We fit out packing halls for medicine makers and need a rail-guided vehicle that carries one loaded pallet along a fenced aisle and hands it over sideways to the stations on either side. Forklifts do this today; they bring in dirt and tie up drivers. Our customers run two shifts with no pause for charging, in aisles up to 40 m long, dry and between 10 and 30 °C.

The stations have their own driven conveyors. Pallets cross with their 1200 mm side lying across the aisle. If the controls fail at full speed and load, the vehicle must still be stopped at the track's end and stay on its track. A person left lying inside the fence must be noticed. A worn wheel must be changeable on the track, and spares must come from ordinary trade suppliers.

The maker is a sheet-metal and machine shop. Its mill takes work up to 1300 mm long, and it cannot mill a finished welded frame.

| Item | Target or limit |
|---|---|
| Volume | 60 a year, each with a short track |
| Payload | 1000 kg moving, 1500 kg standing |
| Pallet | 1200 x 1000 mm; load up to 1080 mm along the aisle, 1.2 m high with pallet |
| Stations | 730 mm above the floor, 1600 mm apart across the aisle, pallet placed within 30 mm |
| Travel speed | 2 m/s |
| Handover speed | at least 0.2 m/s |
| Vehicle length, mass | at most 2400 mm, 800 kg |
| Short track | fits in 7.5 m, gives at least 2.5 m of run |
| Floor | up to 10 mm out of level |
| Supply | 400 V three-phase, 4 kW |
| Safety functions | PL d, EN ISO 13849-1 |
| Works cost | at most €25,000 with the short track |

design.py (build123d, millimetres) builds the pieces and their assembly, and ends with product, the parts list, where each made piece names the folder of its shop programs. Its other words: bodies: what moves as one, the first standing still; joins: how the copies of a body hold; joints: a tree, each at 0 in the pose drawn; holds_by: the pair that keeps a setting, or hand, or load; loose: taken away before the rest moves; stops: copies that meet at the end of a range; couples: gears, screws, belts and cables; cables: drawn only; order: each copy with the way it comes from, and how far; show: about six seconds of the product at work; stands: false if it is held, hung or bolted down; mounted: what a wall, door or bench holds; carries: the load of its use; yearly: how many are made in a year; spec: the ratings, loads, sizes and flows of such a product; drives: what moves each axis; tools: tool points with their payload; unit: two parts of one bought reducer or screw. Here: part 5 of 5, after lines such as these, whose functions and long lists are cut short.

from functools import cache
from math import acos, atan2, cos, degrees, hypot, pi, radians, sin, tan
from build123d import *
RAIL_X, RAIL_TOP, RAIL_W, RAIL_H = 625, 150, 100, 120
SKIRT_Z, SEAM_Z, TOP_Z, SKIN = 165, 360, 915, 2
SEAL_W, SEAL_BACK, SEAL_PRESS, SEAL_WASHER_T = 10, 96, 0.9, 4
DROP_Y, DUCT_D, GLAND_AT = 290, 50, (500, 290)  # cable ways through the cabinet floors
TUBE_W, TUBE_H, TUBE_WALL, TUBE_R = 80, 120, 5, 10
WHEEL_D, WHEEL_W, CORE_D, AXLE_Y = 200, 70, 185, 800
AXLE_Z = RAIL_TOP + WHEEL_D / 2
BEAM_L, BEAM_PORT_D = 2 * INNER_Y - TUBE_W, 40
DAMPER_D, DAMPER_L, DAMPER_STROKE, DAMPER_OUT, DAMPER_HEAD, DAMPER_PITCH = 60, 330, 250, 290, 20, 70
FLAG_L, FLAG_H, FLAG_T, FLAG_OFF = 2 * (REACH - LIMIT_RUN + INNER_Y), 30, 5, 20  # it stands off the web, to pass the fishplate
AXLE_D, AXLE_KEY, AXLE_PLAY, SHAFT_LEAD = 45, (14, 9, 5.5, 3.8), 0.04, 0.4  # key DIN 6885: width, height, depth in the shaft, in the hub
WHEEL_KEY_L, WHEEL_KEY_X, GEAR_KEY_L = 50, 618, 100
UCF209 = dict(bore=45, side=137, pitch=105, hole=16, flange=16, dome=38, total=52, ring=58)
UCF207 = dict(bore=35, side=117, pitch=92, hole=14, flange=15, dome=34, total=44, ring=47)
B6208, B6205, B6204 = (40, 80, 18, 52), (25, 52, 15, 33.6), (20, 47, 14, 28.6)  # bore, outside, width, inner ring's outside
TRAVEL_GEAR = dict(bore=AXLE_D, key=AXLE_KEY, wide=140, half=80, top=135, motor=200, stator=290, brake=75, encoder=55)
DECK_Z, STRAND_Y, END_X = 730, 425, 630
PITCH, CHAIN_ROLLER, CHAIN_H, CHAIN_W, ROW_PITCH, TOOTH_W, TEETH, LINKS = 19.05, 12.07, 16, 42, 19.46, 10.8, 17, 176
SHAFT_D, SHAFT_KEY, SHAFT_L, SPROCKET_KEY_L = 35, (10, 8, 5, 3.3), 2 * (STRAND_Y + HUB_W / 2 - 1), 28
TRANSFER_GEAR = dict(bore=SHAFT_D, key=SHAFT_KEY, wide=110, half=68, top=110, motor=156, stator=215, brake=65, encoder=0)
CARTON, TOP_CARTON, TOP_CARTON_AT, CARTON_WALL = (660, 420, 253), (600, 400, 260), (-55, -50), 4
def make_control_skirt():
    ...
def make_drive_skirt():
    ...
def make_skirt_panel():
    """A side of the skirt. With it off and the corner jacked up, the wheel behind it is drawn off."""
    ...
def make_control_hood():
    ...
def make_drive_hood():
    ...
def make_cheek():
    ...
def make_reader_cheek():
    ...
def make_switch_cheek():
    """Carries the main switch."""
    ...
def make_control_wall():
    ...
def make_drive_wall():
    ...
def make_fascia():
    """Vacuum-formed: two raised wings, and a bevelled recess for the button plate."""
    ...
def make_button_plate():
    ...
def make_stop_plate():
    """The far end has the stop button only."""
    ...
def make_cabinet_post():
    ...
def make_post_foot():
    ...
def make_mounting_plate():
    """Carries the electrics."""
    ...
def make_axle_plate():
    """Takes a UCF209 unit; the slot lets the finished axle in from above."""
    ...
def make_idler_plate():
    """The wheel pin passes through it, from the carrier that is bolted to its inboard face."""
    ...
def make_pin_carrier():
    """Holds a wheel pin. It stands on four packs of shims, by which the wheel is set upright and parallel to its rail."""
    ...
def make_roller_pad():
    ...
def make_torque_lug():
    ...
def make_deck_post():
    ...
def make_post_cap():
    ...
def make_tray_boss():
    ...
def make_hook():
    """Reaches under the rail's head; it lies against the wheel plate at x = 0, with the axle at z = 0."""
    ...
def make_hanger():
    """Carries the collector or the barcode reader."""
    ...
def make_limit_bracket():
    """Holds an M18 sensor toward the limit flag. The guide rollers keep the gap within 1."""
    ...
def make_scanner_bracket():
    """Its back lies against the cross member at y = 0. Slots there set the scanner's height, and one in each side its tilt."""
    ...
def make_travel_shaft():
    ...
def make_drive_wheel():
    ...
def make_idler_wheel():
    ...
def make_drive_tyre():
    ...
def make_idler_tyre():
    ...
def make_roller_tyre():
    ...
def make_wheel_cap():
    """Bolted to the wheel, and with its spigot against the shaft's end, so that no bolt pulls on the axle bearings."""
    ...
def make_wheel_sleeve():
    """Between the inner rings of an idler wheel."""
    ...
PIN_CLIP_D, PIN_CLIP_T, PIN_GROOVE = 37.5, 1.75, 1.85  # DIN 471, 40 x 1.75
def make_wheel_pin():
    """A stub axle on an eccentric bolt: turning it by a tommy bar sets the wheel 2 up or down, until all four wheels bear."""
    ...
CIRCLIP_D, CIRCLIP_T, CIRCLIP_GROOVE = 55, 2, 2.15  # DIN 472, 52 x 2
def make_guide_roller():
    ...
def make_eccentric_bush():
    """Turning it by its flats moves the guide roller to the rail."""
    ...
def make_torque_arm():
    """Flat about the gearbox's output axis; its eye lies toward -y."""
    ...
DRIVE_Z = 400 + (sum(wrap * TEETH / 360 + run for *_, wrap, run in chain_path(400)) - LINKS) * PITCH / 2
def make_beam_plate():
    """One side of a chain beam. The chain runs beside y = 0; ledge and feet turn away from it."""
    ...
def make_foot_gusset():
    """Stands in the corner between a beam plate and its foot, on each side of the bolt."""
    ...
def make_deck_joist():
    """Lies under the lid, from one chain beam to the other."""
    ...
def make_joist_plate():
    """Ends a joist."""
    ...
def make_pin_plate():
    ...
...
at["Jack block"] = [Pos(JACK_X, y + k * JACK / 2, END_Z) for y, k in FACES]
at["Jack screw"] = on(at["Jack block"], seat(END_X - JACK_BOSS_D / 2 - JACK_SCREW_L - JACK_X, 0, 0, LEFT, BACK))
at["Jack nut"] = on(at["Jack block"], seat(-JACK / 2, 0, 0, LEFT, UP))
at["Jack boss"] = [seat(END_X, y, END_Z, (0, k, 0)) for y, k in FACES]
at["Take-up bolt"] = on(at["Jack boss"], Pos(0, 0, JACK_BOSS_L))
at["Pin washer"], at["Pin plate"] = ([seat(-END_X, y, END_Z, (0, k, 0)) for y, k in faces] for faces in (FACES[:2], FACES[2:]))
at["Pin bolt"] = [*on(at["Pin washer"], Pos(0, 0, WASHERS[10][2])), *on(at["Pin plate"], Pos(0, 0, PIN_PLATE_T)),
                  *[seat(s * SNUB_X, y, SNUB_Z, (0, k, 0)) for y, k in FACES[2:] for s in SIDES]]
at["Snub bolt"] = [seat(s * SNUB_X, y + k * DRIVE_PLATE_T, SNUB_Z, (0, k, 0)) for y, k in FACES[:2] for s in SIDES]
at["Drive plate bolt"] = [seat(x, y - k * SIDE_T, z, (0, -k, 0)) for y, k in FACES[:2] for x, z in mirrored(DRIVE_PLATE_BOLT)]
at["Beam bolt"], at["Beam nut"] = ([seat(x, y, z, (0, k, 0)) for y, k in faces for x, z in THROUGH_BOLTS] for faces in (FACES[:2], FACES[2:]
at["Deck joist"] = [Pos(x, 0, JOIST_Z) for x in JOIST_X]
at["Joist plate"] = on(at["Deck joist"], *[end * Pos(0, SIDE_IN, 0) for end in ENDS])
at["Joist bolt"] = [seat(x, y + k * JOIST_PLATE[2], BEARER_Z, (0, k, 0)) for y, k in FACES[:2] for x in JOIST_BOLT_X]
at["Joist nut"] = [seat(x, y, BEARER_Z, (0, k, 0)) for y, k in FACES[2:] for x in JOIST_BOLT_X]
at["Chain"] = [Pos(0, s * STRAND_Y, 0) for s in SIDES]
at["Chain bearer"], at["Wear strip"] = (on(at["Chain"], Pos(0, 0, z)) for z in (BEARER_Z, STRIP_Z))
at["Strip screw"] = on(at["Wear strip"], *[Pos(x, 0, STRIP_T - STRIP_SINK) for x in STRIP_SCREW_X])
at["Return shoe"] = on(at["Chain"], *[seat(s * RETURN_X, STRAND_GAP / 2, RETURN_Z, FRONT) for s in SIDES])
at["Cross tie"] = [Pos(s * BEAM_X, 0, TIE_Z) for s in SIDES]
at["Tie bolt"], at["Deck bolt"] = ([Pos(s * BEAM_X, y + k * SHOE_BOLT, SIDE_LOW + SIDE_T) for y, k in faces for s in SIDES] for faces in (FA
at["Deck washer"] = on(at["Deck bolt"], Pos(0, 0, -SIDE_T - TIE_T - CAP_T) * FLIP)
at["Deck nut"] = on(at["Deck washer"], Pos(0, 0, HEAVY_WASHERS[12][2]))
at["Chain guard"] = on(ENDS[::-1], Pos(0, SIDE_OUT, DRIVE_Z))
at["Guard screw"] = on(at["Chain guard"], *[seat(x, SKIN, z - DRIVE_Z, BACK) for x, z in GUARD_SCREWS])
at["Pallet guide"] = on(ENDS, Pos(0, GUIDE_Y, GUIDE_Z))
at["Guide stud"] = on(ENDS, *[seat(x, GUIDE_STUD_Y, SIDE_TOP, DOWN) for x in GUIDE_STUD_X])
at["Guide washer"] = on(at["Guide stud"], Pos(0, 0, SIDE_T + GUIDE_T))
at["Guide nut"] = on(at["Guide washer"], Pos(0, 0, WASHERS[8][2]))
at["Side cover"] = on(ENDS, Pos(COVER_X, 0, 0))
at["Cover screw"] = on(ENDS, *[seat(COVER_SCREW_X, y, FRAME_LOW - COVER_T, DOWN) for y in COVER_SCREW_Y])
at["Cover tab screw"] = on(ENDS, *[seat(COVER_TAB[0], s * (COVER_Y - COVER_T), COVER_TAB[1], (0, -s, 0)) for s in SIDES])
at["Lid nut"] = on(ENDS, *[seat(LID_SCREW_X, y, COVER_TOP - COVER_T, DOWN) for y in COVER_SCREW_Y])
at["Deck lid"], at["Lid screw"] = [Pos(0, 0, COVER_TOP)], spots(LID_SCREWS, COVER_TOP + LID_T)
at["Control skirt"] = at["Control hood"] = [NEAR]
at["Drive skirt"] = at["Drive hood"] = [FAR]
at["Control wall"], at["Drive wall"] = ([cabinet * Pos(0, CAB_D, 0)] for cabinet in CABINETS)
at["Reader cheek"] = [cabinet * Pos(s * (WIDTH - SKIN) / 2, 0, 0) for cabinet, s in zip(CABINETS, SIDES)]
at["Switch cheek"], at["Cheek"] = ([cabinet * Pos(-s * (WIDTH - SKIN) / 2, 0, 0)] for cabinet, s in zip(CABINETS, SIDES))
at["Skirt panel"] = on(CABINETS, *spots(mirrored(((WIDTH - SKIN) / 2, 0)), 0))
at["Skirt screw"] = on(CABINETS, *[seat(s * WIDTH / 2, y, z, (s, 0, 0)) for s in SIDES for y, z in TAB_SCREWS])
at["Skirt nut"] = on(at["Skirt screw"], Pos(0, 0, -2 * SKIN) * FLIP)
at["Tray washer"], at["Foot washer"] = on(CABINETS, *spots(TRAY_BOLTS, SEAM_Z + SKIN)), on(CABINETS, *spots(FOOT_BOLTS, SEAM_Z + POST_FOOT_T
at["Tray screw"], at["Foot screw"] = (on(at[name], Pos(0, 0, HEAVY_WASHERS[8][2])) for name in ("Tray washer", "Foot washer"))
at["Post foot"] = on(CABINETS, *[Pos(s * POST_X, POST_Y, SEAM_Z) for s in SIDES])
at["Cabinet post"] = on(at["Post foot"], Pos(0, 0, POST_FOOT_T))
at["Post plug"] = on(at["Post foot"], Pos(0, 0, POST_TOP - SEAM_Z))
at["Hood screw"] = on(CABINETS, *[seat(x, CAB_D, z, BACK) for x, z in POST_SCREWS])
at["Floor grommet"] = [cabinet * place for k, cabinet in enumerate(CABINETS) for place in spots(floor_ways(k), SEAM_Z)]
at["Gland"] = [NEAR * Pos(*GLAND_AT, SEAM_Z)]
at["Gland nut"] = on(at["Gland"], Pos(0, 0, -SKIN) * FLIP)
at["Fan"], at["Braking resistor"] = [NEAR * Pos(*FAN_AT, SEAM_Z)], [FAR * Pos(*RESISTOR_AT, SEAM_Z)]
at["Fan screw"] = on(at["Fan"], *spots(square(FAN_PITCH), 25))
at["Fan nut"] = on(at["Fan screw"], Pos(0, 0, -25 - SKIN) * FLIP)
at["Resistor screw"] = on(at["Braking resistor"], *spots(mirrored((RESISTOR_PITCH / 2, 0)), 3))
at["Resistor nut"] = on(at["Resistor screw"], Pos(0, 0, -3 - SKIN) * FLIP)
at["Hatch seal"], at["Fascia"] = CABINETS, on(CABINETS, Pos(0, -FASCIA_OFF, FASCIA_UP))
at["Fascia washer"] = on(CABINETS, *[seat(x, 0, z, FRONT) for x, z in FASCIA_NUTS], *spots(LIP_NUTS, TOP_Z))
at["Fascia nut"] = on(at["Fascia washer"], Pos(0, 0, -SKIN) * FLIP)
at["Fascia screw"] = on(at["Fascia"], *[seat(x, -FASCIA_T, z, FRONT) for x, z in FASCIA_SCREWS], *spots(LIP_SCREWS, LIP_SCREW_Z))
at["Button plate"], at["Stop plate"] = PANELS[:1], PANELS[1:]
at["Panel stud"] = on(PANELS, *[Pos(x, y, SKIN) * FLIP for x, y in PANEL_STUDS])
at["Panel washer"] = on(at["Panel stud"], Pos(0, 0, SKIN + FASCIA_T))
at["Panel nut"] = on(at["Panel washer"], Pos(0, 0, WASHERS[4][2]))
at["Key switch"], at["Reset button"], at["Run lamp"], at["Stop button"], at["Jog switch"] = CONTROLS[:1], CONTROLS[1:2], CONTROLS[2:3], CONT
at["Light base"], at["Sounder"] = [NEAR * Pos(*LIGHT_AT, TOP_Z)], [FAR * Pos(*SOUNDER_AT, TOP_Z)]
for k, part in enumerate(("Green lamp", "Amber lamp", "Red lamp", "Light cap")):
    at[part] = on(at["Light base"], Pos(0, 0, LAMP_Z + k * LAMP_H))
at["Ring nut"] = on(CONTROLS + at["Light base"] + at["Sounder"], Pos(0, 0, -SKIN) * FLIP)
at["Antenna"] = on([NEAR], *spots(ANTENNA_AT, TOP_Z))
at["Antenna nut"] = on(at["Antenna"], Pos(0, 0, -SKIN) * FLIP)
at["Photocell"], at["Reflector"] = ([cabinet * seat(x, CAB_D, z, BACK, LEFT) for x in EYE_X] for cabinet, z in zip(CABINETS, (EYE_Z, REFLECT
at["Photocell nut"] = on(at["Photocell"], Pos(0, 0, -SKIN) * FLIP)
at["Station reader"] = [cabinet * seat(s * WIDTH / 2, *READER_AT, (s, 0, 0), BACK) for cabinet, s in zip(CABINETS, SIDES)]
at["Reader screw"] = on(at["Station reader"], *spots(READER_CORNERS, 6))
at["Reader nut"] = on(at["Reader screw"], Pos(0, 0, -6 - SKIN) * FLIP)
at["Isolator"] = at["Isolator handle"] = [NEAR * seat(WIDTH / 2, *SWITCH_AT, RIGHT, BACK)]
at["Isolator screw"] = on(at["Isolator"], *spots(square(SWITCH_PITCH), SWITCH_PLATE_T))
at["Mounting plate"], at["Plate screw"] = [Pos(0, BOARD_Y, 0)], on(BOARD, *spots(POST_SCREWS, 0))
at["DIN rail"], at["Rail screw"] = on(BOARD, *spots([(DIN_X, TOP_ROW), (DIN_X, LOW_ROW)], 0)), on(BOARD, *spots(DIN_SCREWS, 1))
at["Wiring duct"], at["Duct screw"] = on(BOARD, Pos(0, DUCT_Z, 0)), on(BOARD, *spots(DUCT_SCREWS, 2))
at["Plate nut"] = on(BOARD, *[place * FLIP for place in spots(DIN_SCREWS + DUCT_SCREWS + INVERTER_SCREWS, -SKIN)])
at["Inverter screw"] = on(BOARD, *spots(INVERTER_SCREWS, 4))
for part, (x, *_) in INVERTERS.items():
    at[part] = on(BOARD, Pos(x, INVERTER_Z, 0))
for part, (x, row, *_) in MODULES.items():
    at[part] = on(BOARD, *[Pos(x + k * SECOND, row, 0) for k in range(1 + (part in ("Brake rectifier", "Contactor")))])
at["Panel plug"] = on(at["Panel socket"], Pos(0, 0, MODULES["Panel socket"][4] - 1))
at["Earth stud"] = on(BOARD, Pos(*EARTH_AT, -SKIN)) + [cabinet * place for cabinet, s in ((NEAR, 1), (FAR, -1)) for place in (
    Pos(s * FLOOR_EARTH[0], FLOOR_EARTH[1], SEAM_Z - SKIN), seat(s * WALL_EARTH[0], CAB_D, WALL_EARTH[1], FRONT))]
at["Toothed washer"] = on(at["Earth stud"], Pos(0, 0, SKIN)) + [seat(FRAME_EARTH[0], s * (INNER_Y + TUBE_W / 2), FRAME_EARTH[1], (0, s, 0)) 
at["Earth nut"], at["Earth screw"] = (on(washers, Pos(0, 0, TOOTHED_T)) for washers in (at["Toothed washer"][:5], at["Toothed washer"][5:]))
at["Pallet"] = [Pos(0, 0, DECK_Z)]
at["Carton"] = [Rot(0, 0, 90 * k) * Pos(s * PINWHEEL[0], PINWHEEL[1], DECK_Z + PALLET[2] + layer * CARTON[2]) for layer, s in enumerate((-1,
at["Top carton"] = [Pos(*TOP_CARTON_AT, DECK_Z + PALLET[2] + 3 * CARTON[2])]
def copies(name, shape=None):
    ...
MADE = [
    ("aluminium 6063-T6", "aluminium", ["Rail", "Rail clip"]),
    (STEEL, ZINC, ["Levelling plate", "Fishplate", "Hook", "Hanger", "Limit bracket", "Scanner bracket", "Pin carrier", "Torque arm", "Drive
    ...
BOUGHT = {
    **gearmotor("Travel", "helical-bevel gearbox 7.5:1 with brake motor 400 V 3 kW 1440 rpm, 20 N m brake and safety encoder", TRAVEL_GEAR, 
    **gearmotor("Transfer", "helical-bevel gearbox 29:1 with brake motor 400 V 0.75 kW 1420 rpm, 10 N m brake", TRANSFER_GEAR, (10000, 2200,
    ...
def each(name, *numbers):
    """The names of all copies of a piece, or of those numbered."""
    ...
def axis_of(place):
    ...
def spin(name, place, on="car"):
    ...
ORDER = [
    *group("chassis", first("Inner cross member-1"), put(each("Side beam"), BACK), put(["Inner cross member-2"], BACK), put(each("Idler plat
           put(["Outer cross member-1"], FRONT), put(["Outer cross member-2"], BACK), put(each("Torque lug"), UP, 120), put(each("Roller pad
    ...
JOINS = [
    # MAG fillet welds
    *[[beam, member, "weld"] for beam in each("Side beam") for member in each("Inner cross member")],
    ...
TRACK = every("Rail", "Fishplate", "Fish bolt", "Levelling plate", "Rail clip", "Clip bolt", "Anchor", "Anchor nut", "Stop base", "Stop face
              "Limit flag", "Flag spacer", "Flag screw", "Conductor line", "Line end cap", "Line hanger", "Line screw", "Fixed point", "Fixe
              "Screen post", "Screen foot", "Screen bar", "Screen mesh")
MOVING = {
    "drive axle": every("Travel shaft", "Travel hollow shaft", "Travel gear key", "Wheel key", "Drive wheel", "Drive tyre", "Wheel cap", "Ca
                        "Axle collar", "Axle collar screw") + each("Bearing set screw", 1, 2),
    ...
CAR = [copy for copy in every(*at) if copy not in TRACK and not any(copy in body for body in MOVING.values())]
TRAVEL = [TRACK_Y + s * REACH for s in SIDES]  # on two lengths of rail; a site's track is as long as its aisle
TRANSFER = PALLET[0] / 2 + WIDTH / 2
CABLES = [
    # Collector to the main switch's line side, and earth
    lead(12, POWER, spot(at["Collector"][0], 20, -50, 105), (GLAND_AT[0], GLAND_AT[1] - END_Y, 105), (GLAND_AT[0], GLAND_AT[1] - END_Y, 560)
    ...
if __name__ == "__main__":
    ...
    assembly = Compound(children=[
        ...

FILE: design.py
        *copies("Axle plate", make_axle_plate()),  # Axle plate
        *copies("Idler plate", make_idler_plate()),  # Idler plate
        *copies("Pin carrier", make_pin_carrier()),  # Pin carrier
        *copies("Roller pad", make_roller_pad()),  # Roller pad
        *copies("Torque lug", make_torque_lug()),  # Torque lug
        *copies("Deck post", make_deck_post()),  # Deck post
        *copies("Post cap", make_post_cap()),  # Post cap
        *copies("Tray boss", make_tray_boss()),  # Tray boss
        *copies("Hook", make_hook()),  # Hook
        *copies("Hanger", make_hanger()),  # Hanger
        *copies("Limit bracket", make_limit_bracket()),  # Limit bracket
        *copies("Scanner bracket", make_scanner_bracket()),  # Scanner bracket
        *copies("Travel shaft", make_travel_shaft()),  # Travel shaft
        *copies("Drive wheel", make_drive_wheel()),  # Drive wheel
        *copies("Idler wheel", make_idler_wheel()),  # Idler wheel
        *copies("Drive tyre", make_drive_tyre()),  # Drive tyre
        *copies("Idler tyre", make_idler_tyre()),  # Idler tyre
        *copies("Roller tyre", make_roller_tyre()),  # Roller tyre
        *copies("Wheel cap", make_wheel_cap()),  # Wheel cap
        *copies("Wheel sleeve", make_wheel_sleeve()),  # Wheel sleeve
        *copies("Wheel pin", make_wheel_pin()),  # Wheel pin
        *copies("Guide roller", make_guide_roller()),  # Guide roller
        *copies("Eccentric bush", make_eccentric_bush()),  # Eccentric bush
        *copies("Torque arm", make_torque_arm()),  # Torque arm
        *copies("Beam plate", make_beam_plate()),  # Beam plate
        *copies("Foot gusset", make_foot_gusset()),  # Foot gusset
        *copies("Deck joist", make_deck_joist()),  # Deck joist
        *copies("Joist plate", make_joist_plate()),  # Joist plate
        *copies("Pin plate", make_pin_plate()),  # Pin plate
        *copies("Jack block", make_jack_block()),  # Jack block
        *copies("Jack boss", make_jack_boss()),  # Jack boss
        *copies("Chain bearer", make_chain_bearer()),  # Chain bearer
        *copies("Wear strip", make_wear_strip()),  # Wear strip
        *copies("Return shoe", make_return_shoe()),  # Return shoe
        *copies("Cross tie", make_cross_tie()),  # Cross tie
        *copies("Drive plate", make_drive_plate()),  # Drive plate
        *copies("Transfer shaft", make_transfer_shaft()),  # Transfer shaft
        *copies("Drive sprocket", make_drive_sprocket()),  # Drive sprocket
        *copies("Idler sprocket", make_idler_sprocket()),  # Idler sprocket
        *copies("Idler pin", make_idler_pin()),  # Idler pin
        *copies("Idler spacer", make_idler_spacer()),  # Idler spacer
        *copies("Torque spacer", make_torque_spacer()),  # Torque spacer
        *copies("Chain guard", make_chain_guard()),  # Chain guard
        *copies("Pallet guide", make_pallet_guide()),  # Pallet guide
        *copies("Side cover", make_side_cover()),  # Side cover
        *copies("Deck lid", make_deck_lid()),  # Deck lid
        *copies("Control skirt", make_control_skirt()),  # Control skirt
        *copies("Drive skirt", make_drive_skirt()),  # Drive skirt
        *copies("Skirt panel", make_skirt_panel()),  # Skirt panel
        *copies("Control hood", make_control_hood()),  # Control hood
        *copies("Drive hood", make_drive_hood()),  # Drive hood
        *copies("Cheek", make_cheek()),  # Cheek
        *copies("Reader cheek", make_reader_cheek()),  # Reader cheek
        *copies("Switch cheek", make_switch_cheek()),  # Switch cheek
        *copies("Control wall", make_control_wall()),  # Control wall
        *copies("Drive wall", make_drive_wall()),  # Drive wall
        *copies("Fascia", make_fascia()),  # Fascia
        *copies("Button plate", make_button_plate()),  # Button plate
        *copies("Stop plate", make_stop_plate()),  # Stop plate
        *copies("Cabinet post", make_cabinet_post()),  # Cabinet post
        *copies("Post foot", make_post_foot()),  # Post foot
        *copies("Mounting plate", make_mounting_plate()),  # Mounting plate
        *copies("Anchor", make_anchor()),  # Anchor
        *copies("Anchor nut", make_flange_nut()),  # Anchor nut
        *copies("Clip bolt", make_clip_bolt()),  # Clip bolt
        *copies("Damper", make_damper()),  # Damper
        *copies("Damper rod", make_damper_rod()),  # Damper rod
        *copies("Conductor line", make_conductor_line()),  # Conductor line
        *copies("Line end cap", make_line_end_cap()),  # Line end cap
        *copies("Line hanger", make_line_hanger()),  # Line hanger
        *copies("Fixed point", make_fixed_point()),  # Fixed point
        *copies("Flag spacer", plain_ring(5.3, 15, 0, FLAG_OFF)),  # Flag spacer
        *copies("Screen mesh", make_screen_mesh()),  # Screen mesh
        *copies("Barcode tape", make_barcode_tape()),  # Barcode tape
        *copies("Rail brush", make_brush()),  # Rail brush
        *copies("Buffer", make_buffer()),  # Buffer
        *copies("Buffer nut", ring_nut(12, 19, 10)),  # Buffer nut
        *copies("Collector", make_collector()),  # Collector
        *copies("Barcode reader", make_barcode_reader()),  # Barcode reader
        *copies("Limit switch", make_limit_switch()),  # Limit switch
        *copies("Limit switch nut", ring_nut(18)),  # Limit switch nut
        *copies("Scanner", make_scanner()),  # Scanner
        *copies("Duct grommet", grommet(DUCT_D, TUBE_WALL)),  # Duct grommet
        *copies("Port grommet", grommet(BEAM_PORT_D, TUBE_WALL)),  # Port grommet
        *copies("Floor grommet", grommet(DUCT_D, SKIN)),  # Floor grommet
        *copies("Wheel bearing inner", inner_ring(B6208)),  # Wheel bearing inner
        *copies("Wheel bearing outer", outer_ring(B6208)),  # Wheel bearing outer
        *copies("Roller bearing inner", inner_ring(B6205)),  # Roller bearing inner
        *copies("Roller bearing outer", outer_ring(B6205)),  # Roller bearing outer
        *copies("Idler bearing inner", inner_ring(B6204)),  # Idler bearing inner
        *copies("Idler bearing outer", outer_ring(B6204)),  # Idler bearing outer
        *copies("Circlip", circlip(46, CIRCLIP_D, CIRCLIP_T)),  # Circlip
        *copies("Pin circlip", circlip(PIN_CLIP_D, 48, PIN_CLIP_T)),  # Pin circlip
        *copies("Deck washer", heavy_washer(12)),  # Deck washer
        *copies("Tray washer", heavy_washer(8)),  # Tray washer
        *copies("Foot washer", heavy_washer(8)),  # Foot washer
        *copies("Roller washer", heavy_washer(12)),  # Roller washer
        *copies("Shim pack", make_shim_pack()),  # Shim pack
        *copies("Travel gear key", parallel_key(AXLE_KEY, GEAR_KEY_L)),  # Travel gear key
        *copies("Wheel key", parallel_key(AXLE_KEY, WHEEL_KEY_L)),  # Wheel key
        *copies("Transfer gear key", parallel_key(SHAFT_KEY, GEAR_KEY_L)),  # Transfer gear key
        *copies("Sprocket key", parallel_key(SHAFT_KEY, SPROCKET_KEY_L)),  # Sprocket key
        *copies("Axle bearing", make_axle_bearing()),  # Axle bearing
        *copies("Axle bearing insert", flange_insert(UCF209)),  # Axle bearing insert
        *copies("Shaft bearing", flange_housing(UCF207)),  # Shaft bearing
        *copies("Shaft bearing insert", flange_insert(UCF207)),  # Shaft bearing insert
        *copies("Axle collar", set_collar(AXLE_D)),  # Axle collar
        *copies("Shaft collar", set_collar(SHAFT_D)),  # Shaft collar
        *copies("Travel gear case", gear_case(TRAVEL_GEAR)),  # Travel gear case
        *copies("Travel hollow shaft", gear_sleeve(TRAVEL_GEAR)),  # Travel hollow shaft
        *copies("Travel stator", motor_stator(TRAVEL_GEAR)),  # Travel stator
        *copies("Travel rotor", motor_rotor(TRAVEL_GEAR)),  # Travel rotor
        *copies("Travel brake", motor_brake(TRAVEL_GEAR)),  # Travel brake
        *copies("Travel cowl", motor_cowl(TRAVEL_GEAR)),  # Travel cowl
        *copies("Travel encoder", motor_encoder(TRAVEL_GEAR)),  # Travel encoder
        *copies("Transfer gear case", gear_case(TRANSFER_GEAR)),  # Transfer gear case
        *copies("Transfer hollow shaft", gear_sleeve(TRANSFER_GEAR)),  # Transfer hollow shaft
        *copies("Transfer stator", motor_stator(TRANSFER_GEAR)),  # Transfer stator
        *copies("Transfer rotor", motor_rotor(TRANSFER_GEAR)),  # Transfer rotor
        *copies("Transfer brake", motor_brake(TRANSFER_GEAR)),  # Transfer brake
        *copies("Transfer cowl", motor_cowl(TRANSFER_GEAR)),  # Transfer cowl
        *copies("Torque bush", make_torque_bush()),  # Torque bush
        *copies("Chain", make_chain()),  # Chain
        *copies("Toothed washer", plain_ring(5.3, 10, 0, TOOTHED_T)),  # Toothed washer
        *copies("Hatch seal", make_hatch_seal()),  # Hatch seal
        *copies("Fascia washer", plain_ring(5, 12, 0, SEAL_WASHER_T)),  # Fascia washer
        *copies("Post plug", make_post_plug()),  # Post plug
        *copies("Gland", make_gland()),  # Gland
        *copies("Gland nut", ring_nut(25)),  # Gland nut
        *copies("Fan", make_fan()),  # Fan
        *copies("Braking resistor", make_resistor()),  # Braking resistor
        *copies("Key switch", selector(3)),  # Key switch
        *copies("Reset button", make_push_button()),  # Reset button

        *copies("Run lamp", make_run_lamp()),  # Run lamp
        *copies("Stop button", make_stop_button()),  # Stop button
        *copies("Jog switch", selector(7)),  # Jog switch
        *copies("Light base", make_light_base()),  # Light base
        *copies("Green lamp", make_lamp()),  # Green lamp
        *copies("Amber lamp", make_lamp()),  # Amber lamp
        *copies("Red lamp", make_lamp()),  # Red lamp
        *copies("Light cap", make_light_cap()),  # Light cap
        *copies("Sounder", make_sounder()),  # Sounder
        *copies("Ring nut", ring_nut(22)),  # Ring nut
        *copies("Antenna", make_antenna()),  # Antenna
        *copies("Photocell", m18_sensor(10)),  # Photocell
        *copies("Photocell nut", ring_nut(18)),  # Photocell nut
        *copies("Reflector", make_reflector()),  # Reflector
        *copies("Station reader", make_station_reader()),  # Station reader
        *copies("DIN rail", make_din_rail()),  # DIN rail
        *copies("Wiring duct", make_wiring_duct()),  # Wiring duct
        *copies("Travel inverter", inverter("Travel inverter")),  # Travel inverter
        *copies("Transfer inverter", inverter("Transfer inverter")),  # Transfer inverter
        *copies("Wireless client", din_module("Wireless client", 2)),  # Wireless client
        *copies("IO module", din_module("IO module", 8)),  # IO module
        *copies("Controller", din_module("Controller", 12)),  # Controller
        *copies("Safety controller", din_module("Safety controller", 18)),  # Safety controller
        *copies("Safety relay", din_module("Safety relay", 6)),  # Safety relay
        *copies("Power supply", din_module("Power supply", 5)),  # Power supply
        *copies("Control breaker", din_module("Control breaker", 2, True)),  # Control breaker
        *copies("Drive breaker", din_module("Drive breaker", 3, True)),  # Drive breaker
        *copies("Transfer breaker", din_module("Transfer breaker", 3, True)),  # Transfer breaker
        *copies("Brake breaker", din_module("Brake breaker", 2, True)),  # Brake breaker
        *copies("Isolator", make_isolator()),  # Isolator
        *copies("Isolator handle", make_isolator_handle()),  # Isolator handle
        *copies("Panel socket", din_module("Panel socket", 12)),  # Panel socket
        *copies("Panel plug", make_panel_plug()),  # Panel plug
        *copies("Terminal strip", din_module("Terminal strip", 48)),  # Terminal strip
        *copies("Brake rectifier", din_module("Brake rectifier", 3)),  # Brake rectifier
        *copies("Contactor", din_module("Contactor", 4)),  # Contactor
        *copies("Pallet", make_pallet()),  # Pallet
        *copies("Carton", carton(*CARTON, strapped=True)),  # Carton
        *copies("Top carton", carton(*TOP_CARTON, strapped=False)),  # Top carton
        *copies("Fish bolt"),  # Fish bolt
        *copies("Stop bolt"),  # Stop bolt
        *copies("Damper bolt"),  # Damper bolt
        *copies("Flag screw"),  # Flag screw
        *copies("Line screw"),  # Line screw
        *copies("Fixed point screw"),  # Fixed point screw
        *copies("Carrier washer"),  # Carrier washer
        *copies("Carrier bolt"),  # Carrier bolt
        *copies("Bearing dowel"),  # Bearing dowel
        *copies("Hook bolt"),  # Hook bolt
        *copies("Brush screw"),  # Brush screw
        *copies("Hanger screw"),  # Hanger screw
        *copies("Hanger bolt"),  # Hanger bolt
        *copies("Scanner screw"),  # Scanner screw
        *copies("Bracket screw"),  # Bracket screw
        *copies("Stub washer"),  # Stub washer
        *copies("Stub bolt"),  # Stub bolt
        *copies("Roller bolt"),  # Roller bolt
        *copies("Wheel bolt"),  # Wheel bolt
        *copies("Cap bolt"),  # Cap bolt
        *copies("Axle bearing bolt"),  # Axle bearing bolt
        *copies("Shaft bearing washer"),  # Shaft bearing washer
        *copies("Shaft bearing bolt"),  # Shaft bearing bolt
        *copies("Bearing set screw"),  # Bearing set screw
        *copies("Arm bolt"),  # Arm bolt
        *copies("Axle collar screw"),  # Axle collar screw
        *copies("Shaft collar screw"),  # Shaft collar screw
        *copies("Sprocket screw"),  # Sprocket screw
        *copies("Torque washer"),  # Torque washer
        *copies("Travel torque bolt"),  # Travel torque bolt
        *copies("Transfer torque bolt"),  # Transfer torque bolt
        *copies("Jack screw"),  # Jack screw
        *copies("Jack nut"),  # Jack nut
        *copies("Take-up bolt"),  # Take-up bolt
        *copies("Pin washer"),  # Pin washer
        *copies("Pin bolt"),  # Pin bolt
        *copies("Snub bolt"),  # Snub bolt
        *copies("Drive plate bolt"),  # Drive plate bolt
        *copies("Beam bolt"),  # Beam bolt
        *copies("Beam nut"),  # Beam nut
        *copies("Joist bolt"),  # Joist bolt
        *copies("Joist nut"),  # Joist nut
        *copies("Strip screw"),  # Strip screw
        *copies("Tie bolt"),  # Tie bolt
        *copies("Deck bolt"),  # Deck bolt
        *copies("Deck nut"),  # Deck nut
        *copies("Guard screw"),  # Guard screw
        *copies("Guide stud"),  # Guide stud
        *copies("Guide washer"),  # Guide washer
        *copies("Guide nut"),  # Guide nut
        *copies("Cover screw"),  # Cover screw
        *copies("Cover tab screw"),  # Cover tab screw
        *copies("Lid nut"),  # Lid nut
        *copies("Lid screw"),  # Lid screw
        *copies("Tray screw"),  # Tray screw
        *copies("Skirt nut"),  # Skirt nut
        *copies("Skirt screw"),  # Skirt screw
        *copies("Isolator screw"),  # Isolator screw
        *copies("Foot screw"),  # Foot screw
        *copies("Hood screw"),  # Hood screw
        *copies("Fan screw"),  # Fan screw
        *copies("Fan nut"),  # Fan nut
        *copies("Resistor screw"),  # Resistor screw
        *copies("Resistor nut"),  # Resistor nut
        *copies("Fascia nut"),  # Fascia nut
        *copies("Fascia screw"),  # Fascia screw
        *copies("Panel stud"),  # Panel stud
        *copies("Panel washer"),  # Panel washer
        *copies("Panel nut"),  # Panel nut
        *copies("Antenna nut"),  # Antenna nut
        *copies("Reader screw"),  # Reader screw
        *copies("Reader nut"),  # Reader nut
        *copies("Plate screw"),  # Plate screw
        *copies("Plate nut"),  # Plate nut
        *copies("Rail screw"),  # Rail screw
        *copies("Duct screw"),  # Duct screw
        *copies("Inverter screw"),  # Inverter screw
        *copies("Earth stud"),  # Earth stud
        *copies("Earth nut"),  # Earth nut
        *copies("Earth screw"),  # Earth screw
    ])

product = {
    "name": "Rail-guided pallet vehicle",
    "yearly": 60,
    "pieces": {**{name: {"folder": name.lower().replace(" ", "_"), "material": material, "finish": finish} for material, finish, names in MADE for name in names}, **BOUGHT},
    "bodies": {"track": TRACK, "car": CAR, **MOVING},
    "joins": JOINS,
    "joints": [
        {"name": "travel", "type": "slide", "on": "track", "moves": "car", "at": [0, 0, RAIL_TOP], "axis": list(BACK), "range": TRAVEL},
        {"name": "pallet", "type": "slide", "on": "car", "moves": "load", "at": [0, 0, DECK_Z], "axis": list(RIGHT), "range": [-TRANSFER, TRANSFER], "loose": True},
        spin("drive axle", seat(0, AXLE_Y, AXLE_Z, RIGHT)), spin("travel rotor", at["Travel rotor"][0]),
        spin("transfer", seat(0, 0, DRIVE_Z, BACK)), spin("transfer rotor", at["Transfer rotor"][0]),
        *[spin(f"{body} {k}", place) for body, name in (("idler wheel", "Idler wheel"), ("guide roller", "Guide roller"), ("idler", "Idler sprocket")) for k, place in enumerate(at[name], 1)],
        *[{"name": f"damper {k}", "type": "slide", "on": "track", "moves": f"damper {k}", "at": list(place.position), "axis": axis_of(place), "range": [-DAMPER_STROKE, 0], "holds_by": "load"}
          for k, place in enumerate(at["Damper"], 1)],
    ],
    "stops": [{"joint": "travel", "at": TRAVEL[0], "between": ["Buffer-1", "Damper rod-2"]}, {"joint": "travel", "at": TRAVEL[1], "between": ["Buffer-4", "Damper rod-1"]},
              *[{"joint": f"damper {k}", "at": end, "between": [f"Damper rod-{k}", f"Damper-{k}"]} for k in range(1, 5) for end in (-DAMPER_STROKE, 0)]],
    # Both drive wheels drive, and the rails turn the guide rollers too
    "couples": [
        {"follows": "drive axle", "drive": "travel", "between": ["Drive tyre-1", "Rail-1"], "friction": True},
        {"follows": "travel rotor", "drive": "drive axle", "ratio": 7.5, "between": ["Travel rotor-1", "Travel hollow shaft-1"], "unit": True},
        *[{"follows": f"idler wheel {k}", "drive": "travel", "between": [f"Idler tyre-{k}", f"Rail-{2 * k}"], "friction": True} for k in (1, 2)],
        {"follows": "transfer rotor", "drive": "transfer", "ratio": 29, "between": ["Transfer rotor-1", "Transfer hollow shaft-1"], "unit": True},
        *[{"follows": f"idler {4 * (n - 1) + k}", "drive": "transfer", "between": [f"Idler sprocket-{4 * (n - 1) + k}", f"Drive sprocket-{n}"], "belt": f"Chain-{n}", "crossed": k > 2} for n in (1, 2) for k in range(1, 5)],
    ],
    "drives": [
        # 19.9 N m x 7.5 x 0.94 = 140 N m on wheels of 200; 192 rpm
        {"joint": "travel", "by": ["Travel stator-1", "Travel rotor-1"], "rated": 1400, "peak": 2100, "speed": 2000, "brake": True},
        # 5.04 N m x 29 x 0.92 = 134 N m at 49 rpm; on sprockets of 103.7 the chains pull 2580 N at 265 mm/s
        {"joint": "transfer", "by": ["Transfer stator-1", "Transfer rotor-1"], "rated": 134, "peak": 200, "speed": 294, "brake": True},
    ],
    # The load stands on both chains, and these roll on the wear strips
    "tools": [{"on": "Wear strip-1", "at": [0, 0, DECK_Z], "payload_kg": 1000}],
    "cables": CABLES,
    "order": ORDER,
    "show": [{"light": True, "seconds": 0.3}, {"move": {"travel": -1700}, "seconds": 1.8}, {"move": {"transfer": 540, "pallet": 1.5 * TEETH * PITCH}, "seconds": 1.9},
             {"move": {"transfer": 0, "pallet": 0}, "seconds": 1.9}, {"move": {"travel": 0}, "seconds": 1.8}],
    "stands": False,
    "mounted": each("Anchor"),
    "carries": [{"on": each("Wear strip"), "newtons": 14700}],
    # The mass is an estimate: 650 kg for the vehicle, 290 kg for the track and end stops drawn with it, 105 kg for the two screens
    "spec": {"grams": 1045000, "volts": 400, "watts": 4000},
}
